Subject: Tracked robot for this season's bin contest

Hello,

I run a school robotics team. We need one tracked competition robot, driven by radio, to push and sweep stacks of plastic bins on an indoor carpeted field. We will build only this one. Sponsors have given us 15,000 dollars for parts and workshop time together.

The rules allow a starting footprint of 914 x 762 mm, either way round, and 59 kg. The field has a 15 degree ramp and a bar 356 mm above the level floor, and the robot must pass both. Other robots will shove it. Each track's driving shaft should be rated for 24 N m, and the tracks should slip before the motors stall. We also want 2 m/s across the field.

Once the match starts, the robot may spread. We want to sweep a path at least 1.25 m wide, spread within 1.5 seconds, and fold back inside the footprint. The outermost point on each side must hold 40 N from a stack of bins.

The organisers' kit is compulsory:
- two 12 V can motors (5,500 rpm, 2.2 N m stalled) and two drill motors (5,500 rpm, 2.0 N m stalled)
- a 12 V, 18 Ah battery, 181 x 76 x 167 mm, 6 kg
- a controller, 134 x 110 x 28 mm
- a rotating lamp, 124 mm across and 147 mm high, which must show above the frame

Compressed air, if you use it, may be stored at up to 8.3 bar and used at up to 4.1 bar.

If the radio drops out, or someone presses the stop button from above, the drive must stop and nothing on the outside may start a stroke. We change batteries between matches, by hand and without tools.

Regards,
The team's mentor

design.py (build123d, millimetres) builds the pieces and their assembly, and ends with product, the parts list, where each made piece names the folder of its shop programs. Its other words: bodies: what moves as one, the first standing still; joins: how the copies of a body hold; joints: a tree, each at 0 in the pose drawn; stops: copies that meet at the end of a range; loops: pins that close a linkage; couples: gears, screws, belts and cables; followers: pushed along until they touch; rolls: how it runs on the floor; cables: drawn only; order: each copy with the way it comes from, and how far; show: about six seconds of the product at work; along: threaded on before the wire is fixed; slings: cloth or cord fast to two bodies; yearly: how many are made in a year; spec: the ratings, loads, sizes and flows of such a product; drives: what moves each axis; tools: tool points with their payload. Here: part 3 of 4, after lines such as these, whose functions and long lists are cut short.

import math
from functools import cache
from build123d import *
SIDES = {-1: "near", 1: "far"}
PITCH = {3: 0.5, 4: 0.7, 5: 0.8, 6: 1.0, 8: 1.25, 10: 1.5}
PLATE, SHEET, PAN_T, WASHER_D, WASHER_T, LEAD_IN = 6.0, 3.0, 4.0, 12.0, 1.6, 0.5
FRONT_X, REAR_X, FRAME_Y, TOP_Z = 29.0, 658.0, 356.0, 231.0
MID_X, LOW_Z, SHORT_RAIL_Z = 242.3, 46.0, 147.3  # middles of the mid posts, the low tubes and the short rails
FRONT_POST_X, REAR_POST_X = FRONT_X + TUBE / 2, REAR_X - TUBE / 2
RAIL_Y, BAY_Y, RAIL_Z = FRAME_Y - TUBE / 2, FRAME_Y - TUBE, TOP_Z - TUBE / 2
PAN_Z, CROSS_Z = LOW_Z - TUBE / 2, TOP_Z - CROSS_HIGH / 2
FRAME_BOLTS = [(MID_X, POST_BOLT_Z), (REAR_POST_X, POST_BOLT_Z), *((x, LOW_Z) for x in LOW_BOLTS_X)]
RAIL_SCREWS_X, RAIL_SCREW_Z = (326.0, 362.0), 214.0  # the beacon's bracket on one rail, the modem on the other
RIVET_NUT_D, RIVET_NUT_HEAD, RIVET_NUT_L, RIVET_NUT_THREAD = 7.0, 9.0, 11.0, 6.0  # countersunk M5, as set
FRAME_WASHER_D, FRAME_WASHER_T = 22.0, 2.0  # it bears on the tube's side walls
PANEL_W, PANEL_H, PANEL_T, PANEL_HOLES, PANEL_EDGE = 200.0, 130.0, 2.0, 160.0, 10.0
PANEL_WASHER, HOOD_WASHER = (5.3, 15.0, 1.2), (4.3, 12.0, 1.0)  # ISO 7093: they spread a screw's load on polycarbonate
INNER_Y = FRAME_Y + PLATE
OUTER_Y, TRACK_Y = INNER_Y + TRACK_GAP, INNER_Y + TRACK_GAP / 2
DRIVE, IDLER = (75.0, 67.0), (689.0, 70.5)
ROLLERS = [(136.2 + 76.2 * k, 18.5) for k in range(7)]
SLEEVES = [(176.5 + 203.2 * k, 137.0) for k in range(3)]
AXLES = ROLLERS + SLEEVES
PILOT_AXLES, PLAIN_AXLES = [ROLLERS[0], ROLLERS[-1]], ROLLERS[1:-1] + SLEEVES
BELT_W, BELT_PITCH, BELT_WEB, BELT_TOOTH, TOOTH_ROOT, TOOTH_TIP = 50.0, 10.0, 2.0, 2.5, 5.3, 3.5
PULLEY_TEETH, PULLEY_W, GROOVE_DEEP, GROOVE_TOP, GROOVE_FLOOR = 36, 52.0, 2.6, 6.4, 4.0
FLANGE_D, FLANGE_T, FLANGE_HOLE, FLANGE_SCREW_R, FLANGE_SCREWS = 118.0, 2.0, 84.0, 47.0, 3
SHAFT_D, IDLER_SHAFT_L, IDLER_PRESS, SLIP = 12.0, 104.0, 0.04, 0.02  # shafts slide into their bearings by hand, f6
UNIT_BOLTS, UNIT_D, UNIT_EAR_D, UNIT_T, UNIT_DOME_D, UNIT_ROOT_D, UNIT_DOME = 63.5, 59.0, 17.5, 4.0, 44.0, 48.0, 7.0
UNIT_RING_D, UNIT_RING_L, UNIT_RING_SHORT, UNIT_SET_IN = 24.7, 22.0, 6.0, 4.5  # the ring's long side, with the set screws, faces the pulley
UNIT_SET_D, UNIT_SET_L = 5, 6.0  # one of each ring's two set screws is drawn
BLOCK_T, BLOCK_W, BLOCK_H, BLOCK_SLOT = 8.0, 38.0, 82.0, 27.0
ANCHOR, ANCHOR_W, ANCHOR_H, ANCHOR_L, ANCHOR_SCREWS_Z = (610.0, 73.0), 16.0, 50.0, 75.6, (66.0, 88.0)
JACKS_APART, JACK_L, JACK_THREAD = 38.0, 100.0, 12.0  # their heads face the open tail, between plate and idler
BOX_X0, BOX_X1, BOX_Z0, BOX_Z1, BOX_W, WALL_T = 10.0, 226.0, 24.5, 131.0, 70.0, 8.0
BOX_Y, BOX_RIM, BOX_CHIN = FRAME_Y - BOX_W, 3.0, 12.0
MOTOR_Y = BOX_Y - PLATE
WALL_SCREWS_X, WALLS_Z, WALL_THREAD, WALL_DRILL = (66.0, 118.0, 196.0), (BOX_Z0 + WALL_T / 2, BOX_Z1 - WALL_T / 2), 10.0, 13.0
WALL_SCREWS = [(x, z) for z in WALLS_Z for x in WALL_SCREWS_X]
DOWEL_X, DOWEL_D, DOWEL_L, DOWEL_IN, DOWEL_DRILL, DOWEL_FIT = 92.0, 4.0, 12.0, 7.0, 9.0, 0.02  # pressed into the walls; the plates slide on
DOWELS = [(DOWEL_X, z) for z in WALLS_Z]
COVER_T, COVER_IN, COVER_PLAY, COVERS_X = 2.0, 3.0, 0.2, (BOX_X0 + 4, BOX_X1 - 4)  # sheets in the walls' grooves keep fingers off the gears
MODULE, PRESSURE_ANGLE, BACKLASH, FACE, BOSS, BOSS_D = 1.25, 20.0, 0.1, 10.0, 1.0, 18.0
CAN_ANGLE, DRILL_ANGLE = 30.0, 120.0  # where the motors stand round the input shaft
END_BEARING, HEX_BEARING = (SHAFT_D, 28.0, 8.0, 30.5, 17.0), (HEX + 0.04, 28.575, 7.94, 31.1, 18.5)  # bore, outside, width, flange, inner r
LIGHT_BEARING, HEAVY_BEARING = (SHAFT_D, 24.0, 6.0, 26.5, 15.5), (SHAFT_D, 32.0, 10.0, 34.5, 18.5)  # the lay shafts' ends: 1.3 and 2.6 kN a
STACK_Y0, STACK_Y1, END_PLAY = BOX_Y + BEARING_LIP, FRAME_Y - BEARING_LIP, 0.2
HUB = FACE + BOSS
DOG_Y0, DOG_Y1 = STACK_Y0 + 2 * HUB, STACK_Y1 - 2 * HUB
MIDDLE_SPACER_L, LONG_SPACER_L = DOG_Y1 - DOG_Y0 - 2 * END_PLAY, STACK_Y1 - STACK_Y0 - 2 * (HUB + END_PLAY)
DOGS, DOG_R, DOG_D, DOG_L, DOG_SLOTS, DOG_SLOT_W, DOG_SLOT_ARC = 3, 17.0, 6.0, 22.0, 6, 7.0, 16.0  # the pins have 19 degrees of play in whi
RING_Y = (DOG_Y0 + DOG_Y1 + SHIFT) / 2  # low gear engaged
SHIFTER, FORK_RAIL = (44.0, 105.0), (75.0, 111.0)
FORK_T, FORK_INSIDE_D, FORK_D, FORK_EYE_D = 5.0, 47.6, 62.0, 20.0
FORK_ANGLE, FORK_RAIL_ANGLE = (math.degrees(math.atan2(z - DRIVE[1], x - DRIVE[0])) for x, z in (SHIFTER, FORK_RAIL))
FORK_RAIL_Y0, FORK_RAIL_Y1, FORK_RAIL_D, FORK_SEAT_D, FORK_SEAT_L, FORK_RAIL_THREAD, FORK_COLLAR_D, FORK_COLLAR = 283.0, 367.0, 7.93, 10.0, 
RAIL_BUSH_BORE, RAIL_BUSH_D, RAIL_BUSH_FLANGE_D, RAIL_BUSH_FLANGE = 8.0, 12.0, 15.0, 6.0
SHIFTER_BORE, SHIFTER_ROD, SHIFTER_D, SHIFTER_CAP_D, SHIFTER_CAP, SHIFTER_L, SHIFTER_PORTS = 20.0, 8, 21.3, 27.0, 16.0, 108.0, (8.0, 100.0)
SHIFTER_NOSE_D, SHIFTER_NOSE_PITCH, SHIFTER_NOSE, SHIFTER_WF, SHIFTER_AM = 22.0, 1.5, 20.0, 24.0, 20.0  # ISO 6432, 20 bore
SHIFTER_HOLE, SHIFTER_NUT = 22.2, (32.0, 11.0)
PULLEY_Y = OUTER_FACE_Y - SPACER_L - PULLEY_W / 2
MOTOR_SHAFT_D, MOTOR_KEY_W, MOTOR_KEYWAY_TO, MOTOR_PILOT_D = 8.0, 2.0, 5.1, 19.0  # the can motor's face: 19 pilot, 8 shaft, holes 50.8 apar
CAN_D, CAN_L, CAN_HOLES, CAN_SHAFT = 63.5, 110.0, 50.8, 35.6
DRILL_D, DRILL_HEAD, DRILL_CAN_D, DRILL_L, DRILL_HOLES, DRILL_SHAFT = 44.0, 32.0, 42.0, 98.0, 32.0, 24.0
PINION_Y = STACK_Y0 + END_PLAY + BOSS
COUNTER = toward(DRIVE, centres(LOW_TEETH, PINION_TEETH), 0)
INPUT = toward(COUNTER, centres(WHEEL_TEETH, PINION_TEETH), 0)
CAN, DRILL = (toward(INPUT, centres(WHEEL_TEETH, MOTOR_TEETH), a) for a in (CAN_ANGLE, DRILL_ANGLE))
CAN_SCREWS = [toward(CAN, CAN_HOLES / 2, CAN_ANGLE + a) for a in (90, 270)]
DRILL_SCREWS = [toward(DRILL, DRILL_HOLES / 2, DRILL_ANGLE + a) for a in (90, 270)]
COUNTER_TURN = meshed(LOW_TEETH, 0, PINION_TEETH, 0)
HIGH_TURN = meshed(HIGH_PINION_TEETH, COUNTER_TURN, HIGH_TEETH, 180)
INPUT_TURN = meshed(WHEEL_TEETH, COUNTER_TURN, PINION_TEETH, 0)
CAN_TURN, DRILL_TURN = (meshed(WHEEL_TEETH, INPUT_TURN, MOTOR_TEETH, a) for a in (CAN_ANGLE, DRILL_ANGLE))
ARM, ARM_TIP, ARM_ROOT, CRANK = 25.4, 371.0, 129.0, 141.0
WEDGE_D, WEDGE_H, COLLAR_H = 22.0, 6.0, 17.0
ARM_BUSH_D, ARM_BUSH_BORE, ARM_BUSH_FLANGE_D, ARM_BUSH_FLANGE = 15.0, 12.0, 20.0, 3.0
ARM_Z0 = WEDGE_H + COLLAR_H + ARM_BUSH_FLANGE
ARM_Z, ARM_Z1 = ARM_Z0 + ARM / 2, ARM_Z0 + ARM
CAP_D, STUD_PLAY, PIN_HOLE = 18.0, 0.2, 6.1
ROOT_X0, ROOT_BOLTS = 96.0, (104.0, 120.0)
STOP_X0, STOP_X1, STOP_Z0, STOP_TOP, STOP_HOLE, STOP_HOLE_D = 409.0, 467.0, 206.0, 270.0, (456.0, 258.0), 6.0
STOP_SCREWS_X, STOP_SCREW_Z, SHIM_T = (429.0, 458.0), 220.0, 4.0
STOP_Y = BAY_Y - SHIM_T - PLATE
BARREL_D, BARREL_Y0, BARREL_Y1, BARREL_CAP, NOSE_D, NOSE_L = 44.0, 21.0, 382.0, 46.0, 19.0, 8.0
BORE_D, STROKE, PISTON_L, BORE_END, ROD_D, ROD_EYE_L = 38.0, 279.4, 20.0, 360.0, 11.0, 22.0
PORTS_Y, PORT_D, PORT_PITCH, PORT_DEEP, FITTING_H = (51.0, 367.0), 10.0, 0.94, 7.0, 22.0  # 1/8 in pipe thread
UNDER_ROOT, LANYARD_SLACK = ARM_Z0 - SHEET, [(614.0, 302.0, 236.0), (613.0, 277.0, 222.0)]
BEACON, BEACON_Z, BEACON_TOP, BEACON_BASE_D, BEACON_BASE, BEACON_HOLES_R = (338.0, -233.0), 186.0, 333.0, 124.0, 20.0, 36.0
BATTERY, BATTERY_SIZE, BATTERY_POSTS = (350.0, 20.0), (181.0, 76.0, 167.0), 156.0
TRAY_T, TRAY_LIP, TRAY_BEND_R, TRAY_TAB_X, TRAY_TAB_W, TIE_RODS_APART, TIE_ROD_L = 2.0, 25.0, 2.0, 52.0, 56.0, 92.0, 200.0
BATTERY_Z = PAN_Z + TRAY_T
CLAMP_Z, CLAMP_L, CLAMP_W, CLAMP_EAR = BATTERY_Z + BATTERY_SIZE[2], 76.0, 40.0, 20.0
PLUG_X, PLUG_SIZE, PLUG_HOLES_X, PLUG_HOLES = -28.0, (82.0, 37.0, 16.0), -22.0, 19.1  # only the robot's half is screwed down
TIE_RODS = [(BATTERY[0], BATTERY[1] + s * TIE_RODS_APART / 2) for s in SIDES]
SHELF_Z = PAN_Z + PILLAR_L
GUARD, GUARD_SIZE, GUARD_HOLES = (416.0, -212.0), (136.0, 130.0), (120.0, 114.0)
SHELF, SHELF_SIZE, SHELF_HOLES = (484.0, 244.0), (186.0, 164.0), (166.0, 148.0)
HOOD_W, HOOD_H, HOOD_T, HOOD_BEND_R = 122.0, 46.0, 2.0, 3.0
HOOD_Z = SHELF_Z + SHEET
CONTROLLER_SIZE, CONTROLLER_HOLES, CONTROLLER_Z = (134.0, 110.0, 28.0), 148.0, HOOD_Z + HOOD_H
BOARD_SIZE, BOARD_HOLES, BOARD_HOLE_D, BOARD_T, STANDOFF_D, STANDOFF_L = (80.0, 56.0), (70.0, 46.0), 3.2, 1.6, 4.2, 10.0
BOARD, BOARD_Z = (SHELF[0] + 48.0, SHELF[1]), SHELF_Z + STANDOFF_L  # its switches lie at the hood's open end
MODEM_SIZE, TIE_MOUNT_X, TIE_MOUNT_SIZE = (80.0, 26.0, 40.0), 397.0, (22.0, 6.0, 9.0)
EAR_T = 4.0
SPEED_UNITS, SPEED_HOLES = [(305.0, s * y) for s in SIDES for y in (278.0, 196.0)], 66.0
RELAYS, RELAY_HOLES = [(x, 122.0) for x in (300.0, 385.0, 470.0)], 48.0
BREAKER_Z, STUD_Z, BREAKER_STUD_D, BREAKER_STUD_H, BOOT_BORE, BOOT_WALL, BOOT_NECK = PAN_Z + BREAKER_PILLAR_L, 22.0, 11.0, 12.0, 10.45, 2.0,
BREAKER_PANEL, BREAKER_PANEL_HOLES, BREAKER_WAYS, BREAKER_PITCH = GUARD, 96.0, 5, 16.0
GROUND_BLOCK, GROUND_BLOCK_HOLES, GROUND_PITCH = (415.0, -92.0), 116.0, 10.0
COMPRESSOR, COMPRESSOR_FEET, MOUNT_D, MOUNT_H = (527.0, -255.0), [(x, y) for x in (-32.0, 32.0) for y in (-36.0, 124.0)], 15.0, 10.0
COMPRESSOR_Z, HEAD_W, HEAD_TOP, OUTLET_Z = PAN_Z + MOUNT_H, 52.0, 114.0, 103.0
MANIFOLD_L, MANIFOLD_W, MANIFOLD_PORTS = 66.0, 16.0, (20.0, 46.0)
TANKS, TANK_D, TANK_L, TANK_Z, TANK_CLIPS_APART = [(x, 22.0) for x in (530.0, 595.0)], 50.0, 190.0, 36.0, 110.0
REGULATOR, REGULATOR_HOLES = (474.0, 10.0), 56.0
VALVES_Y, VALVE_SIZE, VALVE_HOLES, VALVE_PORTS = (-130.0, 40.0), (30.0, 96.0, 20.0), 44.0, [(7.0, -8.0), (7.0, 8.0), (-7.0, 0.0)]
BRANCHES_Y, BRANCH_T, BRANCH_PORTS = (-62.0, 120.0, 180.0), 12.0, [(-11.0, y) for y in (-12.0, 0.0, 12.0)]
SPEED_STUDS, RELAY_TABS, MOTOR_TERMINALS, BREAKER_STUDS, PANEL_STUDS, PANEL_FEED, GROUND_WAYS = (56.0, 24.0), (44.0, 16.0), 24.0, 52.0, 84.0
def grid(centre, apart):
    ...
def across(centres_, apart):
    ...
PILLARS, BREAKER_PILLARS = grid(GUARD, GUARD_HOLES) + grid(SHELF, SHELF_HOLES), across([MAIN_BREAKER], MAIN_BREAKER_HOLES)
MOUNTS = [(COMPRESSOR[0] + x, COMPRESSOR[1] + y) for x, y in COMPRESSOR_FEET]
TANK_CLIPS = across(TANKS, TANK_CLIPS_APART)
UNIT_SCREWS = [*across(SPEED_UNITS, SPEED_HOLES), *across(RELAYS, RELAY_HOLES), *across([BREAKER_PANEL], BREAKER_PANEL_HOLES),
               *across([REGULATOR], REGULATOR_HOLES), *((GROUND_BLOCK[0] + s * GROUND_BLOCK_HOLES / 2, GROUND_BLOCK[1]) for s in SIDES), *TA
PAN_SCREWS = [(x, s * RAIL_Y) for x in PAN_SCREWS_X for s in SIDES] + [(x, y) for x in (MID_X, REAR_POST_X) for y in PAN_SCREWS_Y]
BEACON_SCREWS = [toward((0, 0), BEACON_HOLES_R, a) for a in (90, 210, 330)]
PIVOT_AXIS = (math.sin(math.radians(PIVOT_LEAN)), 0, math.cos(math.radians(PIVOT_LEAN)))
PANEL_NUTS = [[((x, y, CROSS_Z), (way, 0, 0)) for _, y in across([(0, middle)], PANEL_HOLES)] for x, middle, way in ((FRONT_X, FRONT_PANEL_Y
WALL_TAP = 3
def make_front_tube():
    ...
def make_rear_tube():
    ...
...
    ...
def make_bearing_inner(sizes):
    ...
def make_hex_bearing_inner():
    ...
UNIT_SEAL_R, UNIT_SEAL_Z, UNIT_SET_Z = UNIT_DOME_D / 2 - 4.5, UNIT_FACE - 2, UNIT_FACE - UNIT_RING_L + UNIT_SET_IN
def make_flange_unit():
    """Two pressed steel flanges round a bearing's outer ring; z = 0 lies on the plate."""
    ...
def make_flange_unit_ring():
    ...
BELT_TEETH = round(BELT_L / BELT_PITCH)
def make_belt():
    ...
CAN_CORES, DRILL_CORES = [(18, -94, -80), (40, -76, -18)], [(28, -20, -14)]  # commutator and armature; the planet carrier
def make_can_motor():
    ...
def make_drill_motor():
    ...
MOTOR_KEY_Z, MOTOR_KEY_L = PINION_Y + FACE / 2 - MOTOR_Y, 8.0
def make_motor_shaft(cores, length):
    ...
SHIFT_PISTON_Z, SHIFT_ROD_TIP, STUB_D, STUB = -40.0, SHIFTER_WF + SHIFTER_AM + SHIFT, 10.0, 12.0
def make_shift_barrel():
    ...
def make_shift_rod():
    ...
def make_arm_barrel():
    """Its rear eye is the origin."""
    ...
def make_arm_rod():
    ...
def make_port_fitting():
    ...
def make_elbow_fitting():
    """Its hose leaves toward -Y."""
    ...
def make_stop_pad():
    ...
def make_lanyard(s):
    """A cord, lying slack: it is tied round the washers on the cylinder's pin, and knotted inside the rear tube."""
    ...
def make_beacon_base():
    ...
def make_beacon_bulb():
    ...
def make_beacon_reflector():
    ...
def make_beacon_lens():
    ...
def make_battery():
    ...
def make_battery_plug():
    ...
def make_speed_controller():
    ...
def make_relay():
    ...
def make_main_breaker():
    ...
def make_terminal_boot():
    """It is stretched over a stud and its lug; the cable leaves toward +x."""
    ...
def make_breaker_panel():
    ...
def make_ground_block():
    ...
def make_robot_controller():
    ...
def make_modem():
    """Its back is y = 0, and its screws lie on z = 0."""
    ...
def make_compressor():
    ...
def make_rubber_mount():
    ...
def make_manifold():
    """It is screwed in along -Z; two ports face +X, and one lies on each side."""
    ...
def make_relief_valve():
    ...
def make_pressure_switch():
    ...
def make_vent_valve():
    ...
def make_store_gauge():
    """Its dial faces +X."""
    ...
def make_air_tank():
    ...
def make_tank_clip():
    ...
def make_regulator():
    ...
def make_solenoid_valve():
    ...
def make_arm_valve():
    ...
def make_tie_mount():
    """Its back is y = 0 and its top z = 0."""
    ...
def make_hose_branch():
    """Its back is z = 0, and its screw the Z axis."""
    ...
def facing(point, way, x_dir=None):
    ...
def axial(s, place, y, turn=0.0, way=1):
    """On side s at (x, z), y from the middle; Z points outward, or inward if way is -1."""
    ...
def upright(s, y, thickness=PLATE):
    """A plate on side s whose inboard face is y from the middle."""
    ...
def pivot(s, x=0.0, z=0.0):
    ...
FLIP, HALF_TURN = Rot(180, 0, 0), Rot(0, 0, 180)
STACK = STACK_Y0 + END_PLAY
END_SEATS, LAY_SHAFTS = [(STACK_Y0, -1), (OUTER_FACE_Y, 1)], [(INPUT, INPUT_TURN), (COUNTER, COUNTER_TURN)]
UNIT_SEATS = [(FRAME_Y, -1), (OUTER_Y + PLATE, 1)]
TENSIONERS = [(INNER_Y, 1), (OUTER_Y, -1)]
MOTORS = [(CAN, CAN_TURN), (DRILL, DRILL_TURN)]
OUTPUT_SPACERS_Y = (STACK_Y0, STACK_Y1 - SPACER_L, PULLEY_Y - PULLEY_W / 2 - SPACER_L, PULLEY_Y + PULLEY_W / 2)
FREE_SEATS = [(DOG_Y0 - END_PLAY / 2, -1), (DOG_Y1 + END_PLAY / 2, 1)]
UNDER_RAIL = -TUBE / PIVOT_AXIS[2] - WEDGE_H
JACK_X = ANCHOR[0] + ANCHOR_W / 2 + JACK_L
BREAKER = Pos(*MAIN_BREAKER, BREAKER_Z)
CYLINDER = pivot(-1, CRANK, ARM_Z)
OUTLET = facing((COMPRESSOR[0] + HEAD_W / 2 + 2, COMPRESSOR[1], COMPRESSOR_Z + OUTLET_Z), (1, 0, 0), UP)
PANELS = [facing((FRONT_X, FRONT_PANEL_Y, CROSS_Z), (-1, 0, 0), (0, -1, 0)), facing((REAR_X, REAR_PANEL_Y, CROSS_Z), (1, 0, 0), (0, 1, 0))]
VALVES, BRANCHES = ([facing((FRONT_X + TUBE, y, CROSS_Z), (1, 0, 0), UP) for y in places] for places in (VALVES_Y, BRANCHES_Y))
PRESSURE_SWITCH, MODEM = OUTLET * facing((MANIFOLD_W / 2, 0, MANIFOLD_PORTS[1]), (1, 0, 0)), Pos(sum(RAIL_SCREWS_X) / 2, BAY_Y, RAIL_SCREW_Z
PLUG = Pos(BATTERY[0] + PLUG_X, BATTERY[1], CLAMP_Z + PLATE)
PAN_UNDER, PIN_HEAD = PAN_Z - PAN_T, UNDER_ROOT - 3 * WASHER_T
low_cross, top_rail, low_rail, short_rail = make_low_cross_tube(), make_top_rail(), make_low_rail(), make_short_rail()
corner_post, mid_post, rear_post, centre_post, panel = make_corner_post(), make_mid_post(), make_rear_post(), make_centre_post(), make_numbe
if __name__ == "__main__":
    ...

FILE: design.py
    outer_plate, inner_plate, axle, roller, sleeve, belt = make_outer_plate(), make_inner_plate(), make_track_axle(), make_road_roller(), make_top_sleeve(), make_belt()
    pulley, flange, idler, idler_flange, idler_shaft, pilot_axle = make_drive_pulley(), make_pulley_flange(), make_idler_pulley(), make_idler_flange(), make_idler_shaft(), make_pilot_axle()
    unit, unit_ring, set_screw, tension_block, anchor = make_flange_unit(), make_flange_unit_ring(), make_set_screw(UNIT_SET_D, UNIT_SET_L), make_tension_block(), make_jack_anchor()
    thin_nut, rod_nut, nose_nut, rivet_nut, frame_washer = make_nut(SHIFTER_ROD, SHIFTER_ROD / 2), make_nut(6), make_nose_nut(), make_rivet_nut(), make_washer(6.6, FRAME_WASHER_D, FRAME_WASHER_T)
    motor_plate, wall, output_shaft, lay_shaft = make_motor_plate(), make_gearbox_wall(), make_output_shaft(), make_lay_shaft()
    wheel, pinion, high_pinion, motor_pinion, low_gear, high_gear = make_reduction_gear(), make_pinion(), make_high_pinion(), make_motor_pinion(), make_low_gear(), make_high_gear()
    gear_bush, short_spacer, lay_spacer, middle_spacer, long_spacer = make_gear_bush(), make_short_spacer(), make_lay_spacer(), make_middle_spacer(), make_long_spacer()
    dog_ring, dog_pin, fork, shift_barrel, shift_rod = make_dog_ring(), make_pin(DOG_D, DOG_L), make_shift_fork(), make_shift_barrel(), make_shift_rod()
    dog_hub, fork_rail, rail_nut, rail_bush, dowel, push_ring = make_dog_hub(), make_fork_rail(), make_nut(10, 5), make_rail_bush(), make_pin(DOWEL_D, DOWEL_L), make_push_ring()
    end_outer, end_inner, light_outer, light_inner, heavy_outer, heavy_inner = (make(sizes) for sizes in (END_BEARING, LIGHT_BEARING, HEAVY_BEARING) for make in (make_bearing_outer, make_bearing_inner))
    hex_outer, hex_inner = make_bearing_outer(HEX_BEARING), make_hex_bearing_inner()
    can, can_shaft, drill_motor, drill_shaft, motor_key = make_can_motor(), make_motor_shaft(CAN_CORES, CAN_SHAFT), make_drill_motor(), make_motor_shaft(DRILL_CORES, DRILL_SHAFT), make_key(MOTOR_KEY_W, MOTOR_KEY_L)
    arm, wedge, post, arm_bush, eye_bush, root_plate = make_arm(), make_pivot_wedge(), make_pivot_post(), make_arm_bush(), make_eye_bush(), make_root_plate()
    stop_plate, shim, pad, washer, cap, fitting = make_stop_plate(), make_stop_shim(), make_stop_pad(), make_washer(6.4, WASHER_D, WASHER_T), make_washer(6.4, CAP_D, WASHER_T), make_port_fitting()
    pillar, tie_rod, wing_nut, standoff = make_pillar(), make_tie_rod(), make_wing_nut(), make_washer(3, STANDOFF_D, STANDOFF_L)
    speed_controller, relay, mount, tank, clip = make_speed_controller(), make_relay(), make_rubber_mount(), make_air_tank(), make_tank_clip()
    branch, breaker_pillar, boot, panel_washer, hood_washer = make_hose_branch(), make_breaker_pillar(), make_terminal_boot(), make_washer(*PANEL_WASHER), make_washer(*HOOD_WASHER)
    gear_cover, pivot_spring = make_gear_cover(), make_pivot_spring()

    assembly = Compound(children=[
        make_front_tube(),  # Front tube-1
        make_rear_tube(),  # Rear tube-1
        *[Pos(x, 0, 0) * low_cross for x in (MID_X, REAR_POST_X)],  # Low cross tube
        *[Pos(0, s * RAIL_Y, 0) * top_rail for s in SIDES],  # Top rail
        *[Pos(0, s * RAIL_Y, 0) * low_rail for s in SIDES],  # Low rail
        *[Pos(0, s * RAIL_Y, 0) * short_rail for s in SIDES],  # Short rail
        *[Pos(0, s * RAIL_Y, 0) * corner_post for s in SIDES],  # Corner post
        *[Pos(0, s * RAIL_Y, 0) * mid_post for s in SIDES],  # Mid post
        *[Pos(0, s * RAIL_Y, 0) * rear_post for s in SIDES],  # Rear post
        *[Pos(x, 0, 0) * centre_post for x in (FRONT_POST_X, REAR_POST_X)],  # Centre post
        make_spine(),  # Spine-1
        *[Pos(x, y, PAN_Z) * rivet_nut for x, y in PAN_SCREWS],  # Pan nut
        *[facing(mouth, way) * rivet_nut for mouth, way in PANEL_NUTS[0] + PANEL_NUTS[1]],  # Panel nut
        Pos(0, 0, PAN_UNDER) * make_belly_pan(),  # Belly pan-1
        *[Pos(x, y, PAN_UNDER) * FLIP * make_button_screw(5, 16) for x, y in PAN_SCREWS],  # Pan screw
        *[place * panel for place in PANELS],  # Number panel
        *[place * Pos(s * PANEL_HOLES / 2, 0, PANEL_T) * panel_washer for place in PANELS for s in SIDES],  # Panel washer
        *[place * Pos(s * PANEL_HOLES / 2, 0, PANEL_T + PANEL_WASHER[2]) * make_button_screw(5, 16) for place in PANELS for s in SIDES],  # Panel screw

        *[upright(s, FRAME_Y) * inner_plate for s in SIDES],  # Inner plate
        *[upright(s, OUTER_Y) * outer_plate for s in SIDES],  # Outer plate
        *[axial(s, p, INNER_Y) * make_button_screw(6, 45) for s in SIDES for p in FRAME_BOLTS],  # Frame bolt
        *[axial(s, p, BAY_Y, way=-1) * frame_washer for s in SIDES for p in FRAME_BOLTS],  # Frame washer
        *[axial(s, p, BAY_Y - FRAME_WASHER_T, way=-1) * make_lock_nut(6) for s in SIDES for p in FRAME_BOLTS],  # Frame nut
        *[axial(s, p, INNER_Y) * axle for s in SIDES for p in PLAIN_AXLES],  # Track axle
        *[axial(s, p, TRACK_Y) * pilot_axle for s in SIDES for p in PILOT_AXLES],  # Pilot axle
        *[axial(s, p, FRAME_Y, way=-1) * make_cap_screw(6, 16) for s in SIDES for p in AXLES],  # Inner axle screw
        *[axial(s, p, OUTER_Y + PLATE) * make_cap_screw(6, 16) for s in SIDES for p in AXLES],  # Outer axle screw
        *[axial(s, p, TRACK_Y) * roller for s in SIDES for p in ROLLERS],  # Road roller
        *[axial(s, p, TRACK_Y) * sleeve for s in SIDES for p in SLEEVES],  # Top sleeve
        *[upright(s, TRACK_Y - BELT_W / 2, BELT_W) * belt for s in SIDES],  # Track belt
        *[axial(s, DRIVE, PULLEY_Y) * pulley for s in SIDES],  # Drive pulley
        *[axial(s, DRIVE, PULLEY_Y + w * PULLEY_W / 2, way=w) * flange for s in SIDES for w in SIDES],  # Pulley flange
        *[axial(s, DRIVE, PULLEY_Y + w * PULLEY_W / 2, way=w) * Pos(x, y, FLANGE_T) * make_button_screw(4, 10) for s in SIDES for w in SIDES for x, y in FLANGE_SCREW_PLACES],  # Flange screw
        *[axial(s, IDLER, TRACK_Y) * idler for s in SIDES],  # Idler pulley
        *[axial(s, IDLER, TRACK_Y + w * PULLEY_W / 2, way=w) * idler_flange for s in SIDES for w in SIDES],  # Idler flange
        *[axial(s, IDLER, TRACK_Y + w * PULLEY_W / 2, way=w) * Pos(x, y, FLANGE_T) * make_button_screw(4, 10) for s in SIDES for w in SIDES for x, y in IDLER_SCREW_PLACES],  # Idler flange screw
        *[axial(s, IDLER, TRACK_Y) * idler_shaft for s in SIDES],  # Idler shaft
        *[axial(s, IDLER, y, way=w) * unit for s in SIDES for y, w in UNIT_SEATS],  # Idler bearing
        *[axial(s, IDLER, y, way=w) * unit_ring for s in SIDES for y, w in UNIT_SEATS],  # Idler bearing ring
        *[axial(s, IDLER, y, way=w) * facing(((SHAFT_D - SLIP) / 2 + UNIT_SET_L, 0, UNIT_SET_Z), (1, 0, 0)) * set_screw for s in SIDES for y, w in UNIT_SEATS],  # Set screw
        *[axial(s, p, y + w * UNIT_T, way=w) * make_cap_screw(6, 20) for s in SIDES for y, w in UNIT_SEATS for p in UNIT_SCREWS_XZ],  # Bearing screw
        *[axial(s, IDLER, y, way=w) * tension_block for s in SIDES for y, w in TENSIONERS],  # Tension block
        *[axial(s, ANCHOR, INNER_Y, 90 + 90 * s) * anchor for s in SIDES],  # Jack anchor
        *[axial(s, p, FRAME_Y, way=-1) * make_cap_screw(6, 16) for s in SIDES for p in ANCHOR_SCREWS],  # Anchor screw
        *[facing((JACK_X, s * (y + w * BLOCK_T / 2), z), (1, 0, 0), UP) * make_cap_screw(4, JACK_L) for s in SIDES for y, w in TENSIONERS for _, z in across([IDLER], JACKS_APART)],  # Jack screw

        *[upright(s, MOTOR_Y) * motor_plate for s in SIDES],  # Motor plate
        *[Pos(0, s * (BOX_Y + BOX_W / 2), z) * Rot(a, 0, 0) * wall for s in SIDES for z, a in zip(WALLS_Z, (0, 180))],  # Gearbox wall
        *[facing((x, s * (BOX_Y + BOX_W / 2), BOX_Z0 + WALL_T - COVER_IN), (1, 0, 0), (0, 1, 0)) * gear_cover for s in SIDES for x in COVERS_X],  # Gear cover
        *[axial(s, p, y, way=w) * make_cap_screw(4, 14) for s in SIDES for y, w in ((MOTOR_Y, -1), (INNER_Y, 1)) for p in WALL_SCREWS],  # Wall screw
        *[axial(s, p, y - w * DOWEL_IN, way=w) * dowel for s in SIDES for p in DOWELS for y, w in ((BOX_Y, -1), (FRAME_Y, 1))],  # Wall dowel
        *[axial(s, DRIVE, y, way=w) * end_outer for s in SIDES for y, w in END_SEATS],  # Output bearing
        *[axial(s, DRIVE, y, way=w) * end_inner for s in SIDES for y, w in END_SEATS],  # Output bearing ring
        *[axial(s, DRIVE, STACK_Y1) * hex_outer for s in SIDES],  # Hex bearing
        *[axial(s, DRIVE, STACK_Y1) * hex_inner for s in SIDES],  # Hex bearing ring
        *[axial(s, p, STACK_Y0, way=-1) * light_outer for s in SIDES for p, _ in LAY_SHAFTS],  # Lay bearing
        *[axial(s, p, STACK_Y0, way=-1) * light_inner for s in SIDES for p, _ in LAY_SHAFTS],  # Lay bearing ring
        *[axial(s, p, STACK_Y1) * heavy_outer for s in SIDES for p, _ in LAY_SHAFTS],  # Heavy lay bearing
        *[axial(s, p, STACK_Y1) * heavy_inner for s in SIDES for p, _ in LAY_SHAFTS],  # Heavy lay bearing ring
        *[axial(s, CAN, MOTOR_Y, CAN_ANGLE) * can for s in SIDES],  # Can motor
        *[axial(s, CAN, MOTOR_Y, CAN_TURN) * can_shaft for s in SIDES],  # Can motor shaft
        *[axial(s, p, BOX_Y) * make_cap_screw(5, 14) for s in SIDES for p in CAN_SCREWS],  # Can motor screw
        *[axial(s, DRILL, MOTOR_Y, DRILL_ANGLE) * drill_motor for s in SIDES],  # Drill motor
        *[axial(s, DRILL, MOTOR_Y, DRILL_TURN) * drill_shaft for s in SIDES],  # Drill motor shaft
        *[axial(s, p, BOX_Y) * make_cap_screw(4, 14) for s in SIDES for p in DRILL_SCREWS],  # Drill motor screw
        *[axial(s, p, PINION_Y, t) * motor_pinion for s in SIDES for p, t in MOTORS],  # Motor pinion
        *[axial(s, p, y, way=w) * push_ring for s in SIDES for y, w in ((PINION_Y, -1), (PINION_Y + FACE, 1)) for p, _ in MOTORS],  # Pinion clip
        *[axial(s, p, MOTOR_Y, t) * Pos(MOTOR_SHAFT_D / 2 - MOTOR_KEY_W / 2, 0, MOTOR_KEY_Z) * motor_key for s in SIDES for p, t in MOTORS],  # Motor key
        *[axial(s, p, STACK_Y0 + END_PLAY / 2, t) * lay_shaft for s in SIDES for p, t in LAY_SHAFTS],  # Lay shaft
        *[axial(s, *seat) * wheel for s in SIDES for seat in ((INPUT, STACK + HUB, INPUT_TURN, -1), (COUNTER, STACK + HUB + LONG_SPACER_L, COUNTER_TURN))],  # Reduction gear
        *[axial(s, *seat) * pinion for s in SIDES for seat in ((INPUT, STACK + HUB + LONG_SPACER_L, INPUT_TURN), (COUNTER, STACK + 2 * HUB + MIDDLE_SPACER_L, COUNTER_TURN))],  # Pinion
        *[axial(s, COUNTER, STACK + 2 * HUB, COUNTER_TURN, -1) * high_pinion for s in SIDES],  # High pinion
        *[axial(s, INPUT, STACK + HUB) * long_spacer for s in SIDES],  # Long spacer
        *[axial(s, COUNTER, STACK + 2 * HUB) * middle_spacer for s in SIDES],  # Middle spacer
        *[axial(s, COUNTER, STACK, COUNTER_TURN) * lay_spacer for s in SIDES],  # Lay spacer
        *[axial(s, DRIVE, y) * short_spacer for s in SIDES for y in OUTPUT_SPACERS_Y],  # Short spacer
        *[axial(s, DRIVE, STACK_Y0 + END_PLAY / 2) * output_shaft for s in SIDES],  # Output shaft
        *[axial(s, DRIVE, (DOG_Y0 + DOG_Y1) / 2) * dog_hub for s in SIDES],  # Dog hub
        *[axial(s, DRIVE, FREE_SEATS[0][0], HIGH_TURN, -1) * high_gear for s in SIDES],  # High gear
        *[axial(s, DRIVE, FREE_SEATS[1][0]) * low_gear for s in SIDES],  # Low gear
        *[axial(s, DRIVE, y, way=w) * gear_bush for s in SIDES for y, w in FREE_SEATS],  # Gear bush
        *[axial(s, DRIVE, RING_Y) * dog_ring for s in SIDES],  # Dog ring
        *[axial(s, DRIVE, RING_Y - DOG_L / 2) * Pos(x, y, 0) * dog_pin for s in SIDES for x, y in DOG_PLACES],  # Dog pin
        *[axial(s, DRIVE, RING_Y, FORK_ANGLE, -s) * fork for s in SIDES],  # Shift fork
        *[axial(s, FORK_RAIL, FORK_COLLAR_Y) * fork_rail for s in SIDES],  # Fork rail

        *[axial(s, FORK_RAIL, RING_Y - FORK_T / 2, way=-1) * rail_nut for s in SIDES],  # Rail nut
        *[axial(s, FORK_RAIL, y - w * RAIL_BUSH_FLANGE, way=w) * rail_bush for s in SIDES for y, w in ((BOX_Y, -1), (FRAME_Y, 1))],  # Rail bush
        *[axial(s, SHIFTER, RING_Y + w * FORK_T / 2, way=w) * thin_nut for s in SIDES for w in SIDES],  # Fork nut
        *[axial(s, SHIFTER, MOTOR_Y, 90) * shift_barrel for s in SIDES],  # Shift cylinder
        *[axial(s, SHIFTER, MOTOR_Y) * shift_rod for s in SIDES],  # Shift rod
        *[axial(s, SHIFTER, BOX_Y) * nose_nut for s in SIDES],  # Nose nut

        *[place * wedge for s in SIDES for place in (pivot(s, 0, WEDGE_H) * FLIP, pivot(s, 0, UNDER_RAIL) * HALF_TURN)],  # Pivot wedge
        *[pivot(s, 0, WEDGE_H) * post for s in SIDES],  # Pivot post
        *[pivot(s, 0, UNDER_RAIL) * FLIP * make_lock_nut(8) for s in SIDES],  # Post nut
        *[pivot(s, 0, ARM_Z) * arm for s in SIDES],  # Arm
        *[pivot(s, 0, ARM_Z0 - ARM_BUSH_FLANGE) * arm_bush for s in SIDES],  # Arm bush
        *[pivot(s, 0, ARM_Z1) * pivot_spring for s in SIDES],  # Pivot spring
        *[pivot(s, 0, WEDGE_H + POST_TOP) * cap for s in SIDES],  # Post washer
        *[pivot(s, 0, WEDGE_H + POST_TOP + WASHER_T) * make_cap_screw(6, 12) for s in SIDES],  # Post screw
        *[pivot(s, 0, z) * root_plate for s in SIDES for z in (UNDER_ROOT, ARM_Z1)],  # Root plate
        *[pivot(s, x, ARM_Z1 + SHEET) * make_button_screw(5, 40) for s in SIDES for x in ROOT_BOLTS],  # Root bolt
        *[pivot(s, x, UNDER_ROOT) * FLIP * make_lock_nut(5) for s in SIDES for x in ROOT_BOLTS],  # Root nut
        *[place * eye_bush for s in SIDES for place in (pivot(s, CRANK, ARM_Z0), pivot(s, CRANK, ARM_Z1) * FLIP)],  # Eye bush
        pivot(-1, CRANK, PIN_HEAD) * FLIP * make_cap_screw(6, 45),  # Barrel pin-1
        pivot(1, CRANK, PIN_HEAD) * FLIP * make_cap_screw(6, 55),  # Rod pin-1
        *[pivot(s, CRANK, PIN_HEAD) * cap for s in SIDES],  # Lanyard keeper
        *[pivot(s, CRANK, PIN_HEAD + k * WASHER_T) * washer for s in SIDES for k in (1, 2)],  # Lanyard washer
        make_lanyard(-1),  # Near lanyard-1
        make_lanyard(1),  # Far lanyard-1
        *[pivot(s, CRANK, ARM_Z1 + SHEET) * make_lock_nut(6) for s in SIDES],  # Pin nut
        CYLINDER * make_arm_barrel(),  # Arm cylinder-1
        CYLINDER * make_arm_rod(),  # Arm cylinder rod-1
        CYLINDER * Pos(0, PORTS_Y[0], BARREL_D / 2 - 2) * fitting,  # Port fitting-1
        CYLINDER * Pos(0, PORTS_Y[1], BARREL_D / 2 - 2) * make_elbow_fitting(),  # Elbow fitting-1
        *[upright(s, STOP_Y) * stop_plate for s in SIDES],  # Stop plate
        *[upright(s, STOP_Y + PLATE, SHIM_T) * shim for s in SIDES],  # Stop shim
        *[axial(s, p, FRAME_Y) * washer for s in SIDES for p in STOP_SCREWS],  # Stop washer
        *[axial(s, p, FRAME_Y + WASHER_T) * make_button_screw(6, 40) for s in SIDES for p in STOP_SCREWS],  # Stop screw
        *[Pos((STOP_X0 + STOP_X1) / 2, s * (BAY_Y - SHIM_T / 2), STOP_TOP) * pad for s in SIDES],  # Stop pad

        Pos(BEACON[0], -BAY_Y, BEACON_Z - SHEET) * make_beacon_bracket(),  # Beacon bracket-1
        *[axial(s, (x, RAIL_SCREW_Z), FRAME_Y) * make_button_screw(4, 35) for s in SIDES for x in RAIL_SCREWS_X],  # Rail screw
        *[axial(-1, (x, RAIL_SCREW_Z), BAY_Y - SHEET, way=-1) * make_lock_nut(4) for x in RAIL_SCREWS_X],  # Bracket nut
        Pos(*BEACON, BEACON_Z) * make_beacon_base(),  # Beacon base-1
        Pos(*BEACON, BEACON_Z + BEACON_BASE + 58) * make_beacon_bulb(),  # Beacon bulb-1
        Pos(*BEACON, BEACON_Z) * make_beacon_reflector(),  # Beacon reflector-1
        Pos(*BEACON, BEACON_Z + BEACON_BASE) * make_beacon_lens(),  # Beacon lens-1
        *[Pos(*BEACON, BEACON_Z - SHEET) * Pos(x, y, 0) * FLIP * make_cap_screw(4, 12) for x, y in BEACON_SCREWS],  # Beacon screw
        MODEM * make_modem(),  # Modem-1
        Pos(TIE_MOUNT_X, BAY_Y, TOP_Z) * make_tie_mount(),  # Tie mount-1
        Pos(*BATTERY, PAN_Z) * make_battery_tray(),  # Battery tray-1
        Pos(*BATTERY, BATTERY_Z) * make_battery(),  # Battery-1
        Pos(*BATTERY, CLAMP_Z) * make_battery_clamp(),  # Battery clamp-1
        *[Pos(x, y, PAN_Z + TIE_ROD_L - 12) * tie_rod for x, y in TIE_RODS],  # Tie rod
        *[Pos(x, y, 0) * place * rod_nut for x, y in TIE_RODS for place in (Pos(0, 0, BATTERY_Z), Pos(0, 0, PAN_UNDER) * FLIP)],  # Rod nut
        *[Pos(x, y, CLAMP_Z + PLATE) * wing_nut for x, y in TIE_RODS],  # Wing nut
        PLUG * make_battery_plug(),  # Battery plug-1
        *[PLUG * Pos(x, y, PLUG_SIZE[2]) * make_cap_screw(3, 20) for x, y in PLUG_SCREWS],  # Plug screw
        *[Pos(x, y, PAN_Z) * speed_controller for x, y in SPEED_UNITS],  # Speed controller
        *[Pos(x, y, PAN_Z) * relay for x, y in RELAYS],  # Relay module
        *[Pos(x, y, PAN_Z) * breaker_pillar for x, y in BREAKER_PILLARS],  # Breaker pillar
        BREAKER * make_main_breaker(),  # Main breaker-1
        *[Pos(x, y, BREAKER_Z + EAR_T) * make_cap_screw(4, 12) for x, y in BREAKER_PILLARS],  # Breaker screw
        *[BREAKER * Rot(0, 0, a) * Pos(BREAKER_STUDS / 2, 0, STUD_Z) * boot for a in (180, 0)],  # Terminal boot
        Pos(*BREAKER_PANEL, PAN_Z) * make_breaker_panel(),  # Breaker panel-1
        Pos(*GROUND_BLOCK, PAN_Z) * make_ground_block(),  # Ground block-1
        Pos(*REGULATOR, PAN_Z) * make_regulator(),  # Regulator-1
        *[Pos(x, y, PAN_Z) * clip for x, y in TANK_CLIPS],  # Tank clip
        *[Pos(x, y, PAN_Z + EAR_T) * make_cap_screw(4, 8) for x, y in UNIT_SCREWS],  # Unit screw
        *[Pos(x, y, PAN_Z + TANK_Z) * tank for x, y in TANKS],  # Air tank
        *[Pos(x, y, PAN_Z) * mount for x, y in MOUNTS],  # Rubber mount
        Pos(*COMPRESSOR, COMPRESSOR_Z) * make_compressor(),  # Compressor-1
        *[Pos(x, y, COMPRESSOR_Z + EAR_T) * make_cap_screw(4, 8) for x, y in MOUNTS],  # Compressor screw
        OUTLET * make_manifold(),  # Manifold-1
        OUTLET * facing((MANIFOLD_W / 2, 0, MANIFOLD_PORTS[0]), (1, 0, 0)) * make_relief_valve(),  # Relief valve-1
        PRESSURE_SWITCH * make_pressure_switch(),  # Pressure switch-1
        OUTLET * facing((0, MANIFOLD_W / 2, sum(MANIFOLD_PORTS) / 2), (0, 1, 0), (1, 0, 0)) * make_vent_valve(),  # Vent valve-1
        OUTLET * facing((0, -MANIFOLD_W / 2, sum(MANIFOLD_PORTS) / 2), (0, -1, 0), (1, 0, 0)) * make_store_gauge(),  # Store gauge-1
        VALVES[0] * make_arm_valve(),  # Arm valve-1
        VALVES[1] * make_solenoid_valve(),  # Solenoid valve-1
        *[place * Pos(0, s * VALVE_HOLES / 2, VALVE_SIZE[2]) * make_cap_screw(WALL_TAP, 25) for place in VALVES for s in SIDES],  # Valve screw
        *[place * branch for place in BRANCHES],  # Hose branch
        *[place * Pos(0, 0, BRANCH_T) * make_cap_screw(WALL_TAP, 16) for place in BRANCHES],  # Branch screw
        *[Pos(x, y, PAN_Z) * pillar for x, y in PILLARS],  # Pillar
        *[Pos(x, y, PAN_UNDER) * FLIP * make_button_screw(4, 12) for x, y in PILLARS + BREAKER_PILLARS],  # Pillar screw
        Pos(*GUARD, SHELF_Z) * make_breaker_guard(),  # Breaker guard-1
        *[Pos(x, y, SHELF_Z + SHEET) * make_button_screw(4, 12) for x, y in grid(GUARD, GUARD_HOLES)],  # Guard screw
        Pos(*SHELF, SHELF_Z) * make_control_shelf(),  # Control shelf-1
        *[Pos(x, y, SHELF_Z) * standoff for x, y in grid(BOARD, BOARD_HOLES)],  # Board standoff
        Pos(*BOARD, BOARD_Z) * make_selector_board(),  # Selector board-1
        *[Pos(x, y, BOARD_Z + BOARD_T) * make_cap_screw(3, 8) for x, y in grid(BOARD, BOARD_HOLES)],  # Board screw
        Pos(*SHELF, HOOD_Z) * make_board_hood(),  # Board hood-1
        *[Pos(x, y, HOOD_Z + HOOD_T) * hood_washer for x, y in grid(SHELF, SHELF_HOLES)],  # Hood washer
        *[Pos(x, y, HOOD_Z + HOOD_T + HOOD_WASHER[2]) * make_cap_screw(4, 14) for x, y in grid(SHELF, SHELF_HOLES)],  # Hood screw
        Pos(*SHELF, CONTROLLER_Z) * make_robot_controller(),  # Robot controller-1
        *[Pos(*SHELF, CONTROLLER_Z + EAR_T) * Pos(x, y, 0) * make_cap_screw(4, 14) for x, y in CONTROLLER_SCREWS],  # Controller screw
        *[Pos(*SHELF, CONTROLLER_Z - HOOD_T) * Pos(x, y, 0) * FLIP * hood_washer for x, y in CONTROLLER_SCREWS],  # Controller washer
        *[Pos(*SHELF, CONTROLLER_Z - HOOD_T - HOOD_WASHER[2]) * Pos(x, y, 0) * FLIP * make_lock_nut(4) for x, y in CONTROLLER_SCREWS],  # Controller nut
    ])


# ---------------------------------------------------------------- the product

ALLOY, BENT_ALLOY, GEAR_STEEL, BRONZE = "aluminium 6061-T6", "aluminium 5052-H32", "alloy steel 42CrMo4", "phosphor bronze"
MADE = {
    (ALLOY, "aluminium"): ["Front tube", "Rear tube", "Low cross tube", "Top rail", "Low rail", "Short rail", "Corner post", "Mid post", "Rear post", "Centre post", "Spine", "Inner plate", "Outer plate",
                           "Drive pulley", "Pulley flange", "Idler pulley", "Idler flange", "Tension block", "Jack anchor", "Motor plate", "Gearbox wall", "Short spacer", "Lay spacer", "Middle spacer", "Long spacer",
                           "Pivot wedge", "Root plate", "Stop plate", "Battery clamp", "Pillar", "Breaker pillar"],
    (BENT_ALLOY, "aluminium"): ["Belly pan", "Beacon bracket", "Battery tray", "Breaker guard", "Control shelf", "Stop shim", "Gear cover"],
    ("aluminium 6063-T6", "aluminium"): ["Arm"],
    ("aluminium 7075-T6", "aluminium"): ["Track axle", "Pilot axle"],
    (GEAR_STEEL, "blackened steel"): ["Motor pinion", "Reduction gear", "Pinion", "High pinion", "High gear", "Low gear", "Dog ring"],
    (GEAR_STEEL, "steel"): ["Lay shaft", "Output shaft", "Dog hub", "Fork rail", "Idler shaft", "Pivot post"],
    (BRONZE, "bronze"): ["Gear bush", "Shift fork", "Rail bush", "Arm bush", "Eye bush"],
    ("copper", "copper"): ["Top sleeve"],
    ("acetal (POM)", "black plastic"): ["Road roller"],
    ("PC", "clear"): ["Number panel", "Board hood"],
    ("FR4", "green plastic"): ["Selector board"],
}
STANDARD = {  # screws in metal that have no lock nut are set with medium thread-locking compound; it would crack polycarbonate, so hood and panel screws go in dry, with a nylon patch
    "ISO4762 M3x8": ["Board screw"], "ISO4762 M3x16": ["Branch screw"], "ISO4762 M3x20": ["Plug screw"], "ISO4762 M3x25": ["Valve screw"],
    "ISO4762 M4x8": ["Unit screw", "Compressor screw"], "ISO4762 M4x12": ["Beacon screw", "Breaker screw"], "ISO4762 M4x14": ["Wall screw", "Drill motor screw", "Hood screw", "Controller screw"],
    "ISO4762 M5x14": ["Can motor screw"],  # M5 stands for the motor's 10-32 thread
    "ISO4762 M6x12": ["Post screw"], "ISO4762 M6x16": ["Inner axle screw", "Outer axle screw", "Anchor screw"], "ISO4762 M6x20": ["Bearing screw"], "ISO4762 M6x45": ["Barrel pin"], "ISO4762 M6x55": ["Rod pin"],
    "ISO7380 M4x10": ["Flange screw", "Idler flange screw"], "ISO7380 M4x12": ["Pillar screw", "Guard screw"], "ISO7380 M4x35": ["Rail screw"], "ISO7380 M5x16": ["Pan screw", "Panel screw"],
    "ISO7380 M5x40": ["Root bolt"], "ISO7380 M6x40": ["Stop screw"], "ISO7380 M6x45": ["Frame bolt"], "ISO4026 M5x6": ["Set screw"],
    "ISO10511 M4": ["Bracket nut", "Controller nut"], "ISO7040 M5": ["Root nut"], "ISO7040 M6": ["Frame nut", "Pin nut"], "ISO7040 M8": ["Post nut"], "ISO4032 M6": ["Rod nut"],
    "ISO4035 M8": ["Fork nut"], "ISO4035 M10": ["Rail nut"], "ISO2338 4x12": ["Wall dowel"], "ISO7089 M6": ["Stop washer", "Lanyard washer"], "ROD M6x200": ["Tie rod"], "STANDOFF M3x10": ["Board standoff"],
}


def thread(d, start, end, male=False, pitch=None):
    return {"male": male, "d": d, "pitch": pitch or PITCH[d], "from": list(start), "to": list(end)}


def bought(name, finish, material, grams, *threads):
    return {"bought": name, "finish": finish, "material": material, "grams": grams, **({"threads": list(threads)} if threads else {})}


def port(start, way):
    return thread(PORT_D, start, Vector(start) + Vector(way) * (PORT_DEEP + 1), pitch=PORT_PITCH)


NIPPLE = thread(PORT_D, (0, 0, 0), (0, 0, -PORT_DEEP), True, PORT_PITCH)
CAN_NAME, DRILL_NAME = "brushed DC motor 12 V 320 W, 5500 rpm, 2.2 N m stall", "drill motor with planetary head 12 V 290 W, 5500 rpm, 2.0 N m stall"
END_NAME, HEX_NAME, UNIT_NAME = "flanged ball bearing F6001-ZZ C3 12x28x8", "flanged ball bearing FR8-ZZ, 12.7 hexagon bore, 28.575 x 7.94", "pressed flange ball bearing SBPFL201, 12 bore"
LIGHT_NAME, HEAVY_NAME = "flanged ball bearing F6901-ZZ C3 12x24x6", "flanged ball bearing F6201-ZZ C3 12x32x10"
SHIFT_NAME, CYLINDER_NAME, BEACON_NAME = "air cylinder 20 bore x 10 stroke, double acting", f"air cylinder 38 bore x {STROKE:g} stroke, double acting", "rotating beacon 12 V 27 W with motor and lamp"
UNITS = {
    "Track belt": bought(f"timing belt 50 DT10-{BELT_TEETH * 10}, steel cords", "#2b2724 rubber", "rubber", 460),
    "Pinion clip": bought("push-on retaining ring for an 8 mm shaft", "blackened steel", "spring steel", 0.3),
    "Motor key": bought("parallel key DIN 6885 A 2x2x8", "steel", "steel", 0.3),
    "Stop pad": bought("self-adhesive rubber strip 8 x 4, 90 Shore A, cut to length", "black rubber", "rubber", 2),
    "Terminal boot": bought("insulating boot for an M6 stud", "red rubber", "rubber", 3),
    "Tie mount": bought("self-adhesive cable tie mount", "black plastic", "PA6", 1),
    "Nose nut": bought("cylinder nose nut M22 x 1.5, 32 across flats", "zinc steel", "steel", 42, thread(SHIFTER_NOSE_D, (0, 0, 0), (0, 0, SHIFTER_NUT[1]), pitch=SHIFTER_NOSE_PITCH)),
    "Panel washer": bought("wide washer ISO 7093 M5", "zinc steel", "steel", 1.5),
    **{name: bought("wide washer ISO 7093 M4", "zinc steel", "steel", 0.8) for name in ("Hood washer", "Controller washer")},
    **{name: bought("wide washer ISO 7093 M6", "zinc steel", "steel", 3) for name in ("Post washer", "Lanyard keeper")},
    "Frame washer": bought("extra wide washer ISO 7094 M6", "zinc steel", "steel", 5),
    "Dog pin": bought("hardened dowel pin ISO 8734 6 m6 x 22", "steel", "hardened steel", 5),
    "Jack screw": bought("socket screw M4 x 100, threaded to the head, with a nylon patch", "zinc steel", "steel", 9, thread(4, (0, 0, 0), (0, 0, -JACK_L), True)),
    "Wing nut": bought("wing nut M6 with nylon insert", "zinc steel", "steel", 8, thread(6, (0, 0, 0), (0, 0, 7.8))),
    **{name: {**bought("countersunk rivet nut M5, ribbed", "zinc steel", "steel", 2, thread(5, (0, 0, RIVET_NUT_L - RIVET_NUT_THREAD), (0, 0, RIVET_NUT_L))), "set": True} for name in ("Pan nut", "Panel nut")},
    **{f"{side.title()} lanyard": bought(f"braided cord 2.5 mm, 5 kN, 109 from pin to hole, {side} side", "grey plastic", "Dyneema cord", 1) for side in SIDES.values()},
    "Idler bearing": bought(UNIT_NAME, "zinc steel", "steel", 130),
    "Idler bearing ring": bought(UNIT_NAME, "#5a4638 steel", "steel", 40, thread(UNIT_SET_D, (SHAFT_D / 2, 0, UNIT_SET_Z), (UNIT_RING_D / 2, 0, UNIT_SET_Z))),
    "Output bearing": bought(END_NAME, "steel", "steel", 17),
    "Output bearing ring": bought(END_NAME, "steel", "steel", 7),
    "Hex bearing": bought(HEX_NAME, "steel", "steel", 17),
    "Hex bearing ring": bought(HEX_NAME, "steel", "steel", 7),
    "Lay bearing": bought(LIGHT_NAME, "steel", "steel", 9),
    "Lay bearing ring": bought(LIGHT_NAME, "steel", "steel", 4),
    "Heavy lay bearing": bought(HEAVY_NAME, "steel", "steel", 28),
    "Heavy lay bearing ring": bought(HEAVY_NAME, "steel", "steel", 12),
    "Can motor": bought(CAN_NAME, "black paint", "steel", 900, *(thread(5, (0, y, 0), (0, y, -10)) for _, y in across([(0, 0)], CAN_HOLES))),
    "Can motor shaft": bought(CAN_NAME, "steel", "steel", 380),
    "Drill motor": bought(DRILL_NAME, "zinc steel", "steel", 520, *(thread(4, (0, y, 0), (0, y, -10)) for _, y in across([(0, 0)], DRILL_HOLES))),
    "Drill motor shaft": bought(DRILL_NAME, "steel", "steel", 45),
    "Shift cylinder": bought(SHIFT_NAME, "stainless steel", "stainless steel", 165, thread(SHIFTER_NOSE_D, (0, 0, 0), (0, 0, SHIFTER_NOSE), True, SHIFTER_NOSE_PITCH)),
    "Shift rod": bought(SHIFT_NAME, "chrome", "stainless steel", 45, thread(SHIFTER_ROD, (0, 0, SHIFT_ROD_TIP), (0, 0, SHIFT_ROD_TIP - SHIFTER_AM), True)),
    "Arm cylinder": bought(CYLINDER_NAME, "aluminium", "stainless steel", 620, *(port((0, y, BARREL_D / 2 - 2), DOWN) for y in PORTS_Y)),
    "Arm cylinder rod": bought(CYLINDER_NAME, "stainless steel", "stainless steel", 340),
    "Port fitting": bought("push-in throttle fitting 1/8 NPT for 6 mm hose", "brass", "brass", 16, NIPPLE),
    "Elbow fitting": bought("push-in elbow throttle fitting 1/8 NPT for 6 mm hose", "brass", "brass", 20, NIPPLE),
    "Pivot spring": bought("disc spring 25 x 12.2 x 0.7, 1.6 high unloaded", "steel", "spring steel", 2),
    "Beacon base": bought(BEACON_NAME, "black plastic", "ABS", 330, *(thread(4, (x, y, 0), (x, y, 10)) for x, y in BEACON_SCREWS)),
    "Beacon bulb": bought(BEACON_NAME, "clear", "glass", 10),
    "Beacon reflector": bought(BEACON_NAME, "chrome", "ABS", 30),
    "Beacon lens": bought(BEACON_NAME, "#e01820 plastic", "PC", 110),
    "Modem": bought("radio modem 900 MHz, 12 V 0.2 A", "#d8ccb0 plastic", "ABS", 140, *(thread(4, (x, 0, 0), (x, -12, 0)) for x in (v - sum(RAIL_SCREWS_X) / 2 for v in RAIL_SCREWS_X))),
    "Battery": bought("sealed lead-acid battery 12 V 18 Ah", "black plastic", "ABS", 6000),
    "Battery plug": bought("two-pole battery plug and socket, 6 AWG", "red plastic", "PC", 90),
    "Speed controller": bought("PWM speed controller 12 V 40 A, 150 A peak, with fan", "black plastic", "ABS", 115),
    "Relay module": bought("H-bridge relay module 12 V 20 A", "dark blue plastic", "ABS", 55),
    "Main breaker": bought("main circuit breaker 12 V 120 A with stop button", "black plastic", "bakelite", 130),
    "Breaker panel": bought("breaker panel 12 V, 5 x 40 A and 5 x 20 A self-resetting", "dark grey plastic", "PA6-GF30", 420),
    "Ground block": bought("distribution block 150 A, 10 ways", "black plastic", "PA6-GF30", 170),
    "Robot controller": bought("programmable robot controller 12 V 1 A", "grey plastic", "ABS", 380),
    "Regulator": bought("air regulator with gauge, set to 4.1 bar", "dark grey paint", "aluminium", 220),
    "Air tank": bought("air tank 0.3 l, 17 bar", "stainless steel", "stainless steel", 320),
    "Tank clip": bought("pipe clip 50 mm", "black plastic", "PA6", 12),
    "Rubber mount": bought("rubber mount 15 x 10, M4 stud and socket", "black rubber", "steel", 7, thread(4, (0, 0, 0), (0, 0, -6), True), thread(4, (0, 0, MOUNT_H), (0, 0, MOUNT_H - 6))),
    "Compressor": bought("air compressor 12 V 130 W, 8.3 bar", "black paint", "aluminium", 2100, port((HEAD_W / 2 + 2, 0, OUTLET_Z), (-1, 0, 0))),
    "Manifold": bought("brass manifold 1/8 NPT, five ways", "brass", "brass", 105, NIPPLE, *(port((MANIFOLD_W / 2, 0, z), (-1, 0, 0)) for z in MANIFOLD_PORTS), *(port((0, s * MANIFOLD_W / 2, sum(MANIFOLD_PORTS) / 2), (0, -s, 0)) for s in SIDES)),
    "Relief valve": bought("relief valve 1/8 NPT, 8.3 bar", "brass", "brass", 25, NIPPLE),
    "Pressure switch": bought("pressure switch 1/8 NPT, opens at 7.9 bar", "zinc steel", "steel", 65, NIPPLE),
    "Vent valve": bought("hand vent valve 1/8 NPT", "brass", "brass", 40, NIPPLE),
    "Store gauge": bought("pressure gauge 38 mm, 0 to 11 bar, 1/8 NPT bottom stem", "black paint", "steel", 50, NIPPLE),
    "Arm valve": bought("5/3 solenoid valve, centre exhausted, two coils 12 V 1 W", "#d8ccb0 paint", "aluminium", 160),
    "Solenoid valve": bought("5/2 solenoid valve 12 V 1 W", "#d8ccb0 paint", "aluminium", 130),
    "Hose branch": bought("push-in branch for 6 mm hose, three ways", "light grey plastic", "PBT-GF30", 18),
}
PIECES = {**{name: {"folder": name.lower().replace(" ", "_"), "material": material, "finish": finish} for (material, finish), names in MADE.items() for name in names},
          **{name: {"bought": size, "finish": "zinc steel"} for size, names in STANDARD.items() for name in names}, **UNITS}
PIECES["Fork rail"]["threads"] = [thread(10, (0, 0, -FORK_SEAT_L), (0, 0, FORK_RAIL_THREAD - FORK_SEAT_L), True)]


def run(name, first, last=None):
    return [f"{name}-{k}" for k in range(first, (last or first) + 1)]


def put(copies, way=None, travel=60):
    return {"put": [copies] if isinstance(copies, str) else copies, **({"from": list(way), "travel": travel} if way else {})}


def group(name, way, travel, *steps):
    return [{"group": name, "steps": list(steps)}, put("@" + name, way, travel)]


def hinge(name, point, axis=(0, 1, 0), on="frame", **more):
    return {"name": name, "type": "hinge", "on": on, "moves": name, "at": list(point), "axis": list(axis), **more}


FORE, AFT, LEFT, RIGHT = (-1, 0, 0), (1, 0, 0), (0, -1, 0), (0, 1, 0)
BELOW_PIVOT = tuple(-v for v in PIVOT_AXIS)
LAY_PIECES, MOTOR_KINDS = ("Lay shaft", "Reduction gear", "Pinion", "Lay bearing ring", "Heavy lay bearing ring"), ((1, "can"), (2, "drill"))
BODIES, JOINS, JOINTS, COUPLES, FOLLOWERS, STOPS, DRIVES, TRACK_STEPS, ARM_STEPS = {"frame": ["Belly pan-1"]}, [], [], [], [], [], [], [], []
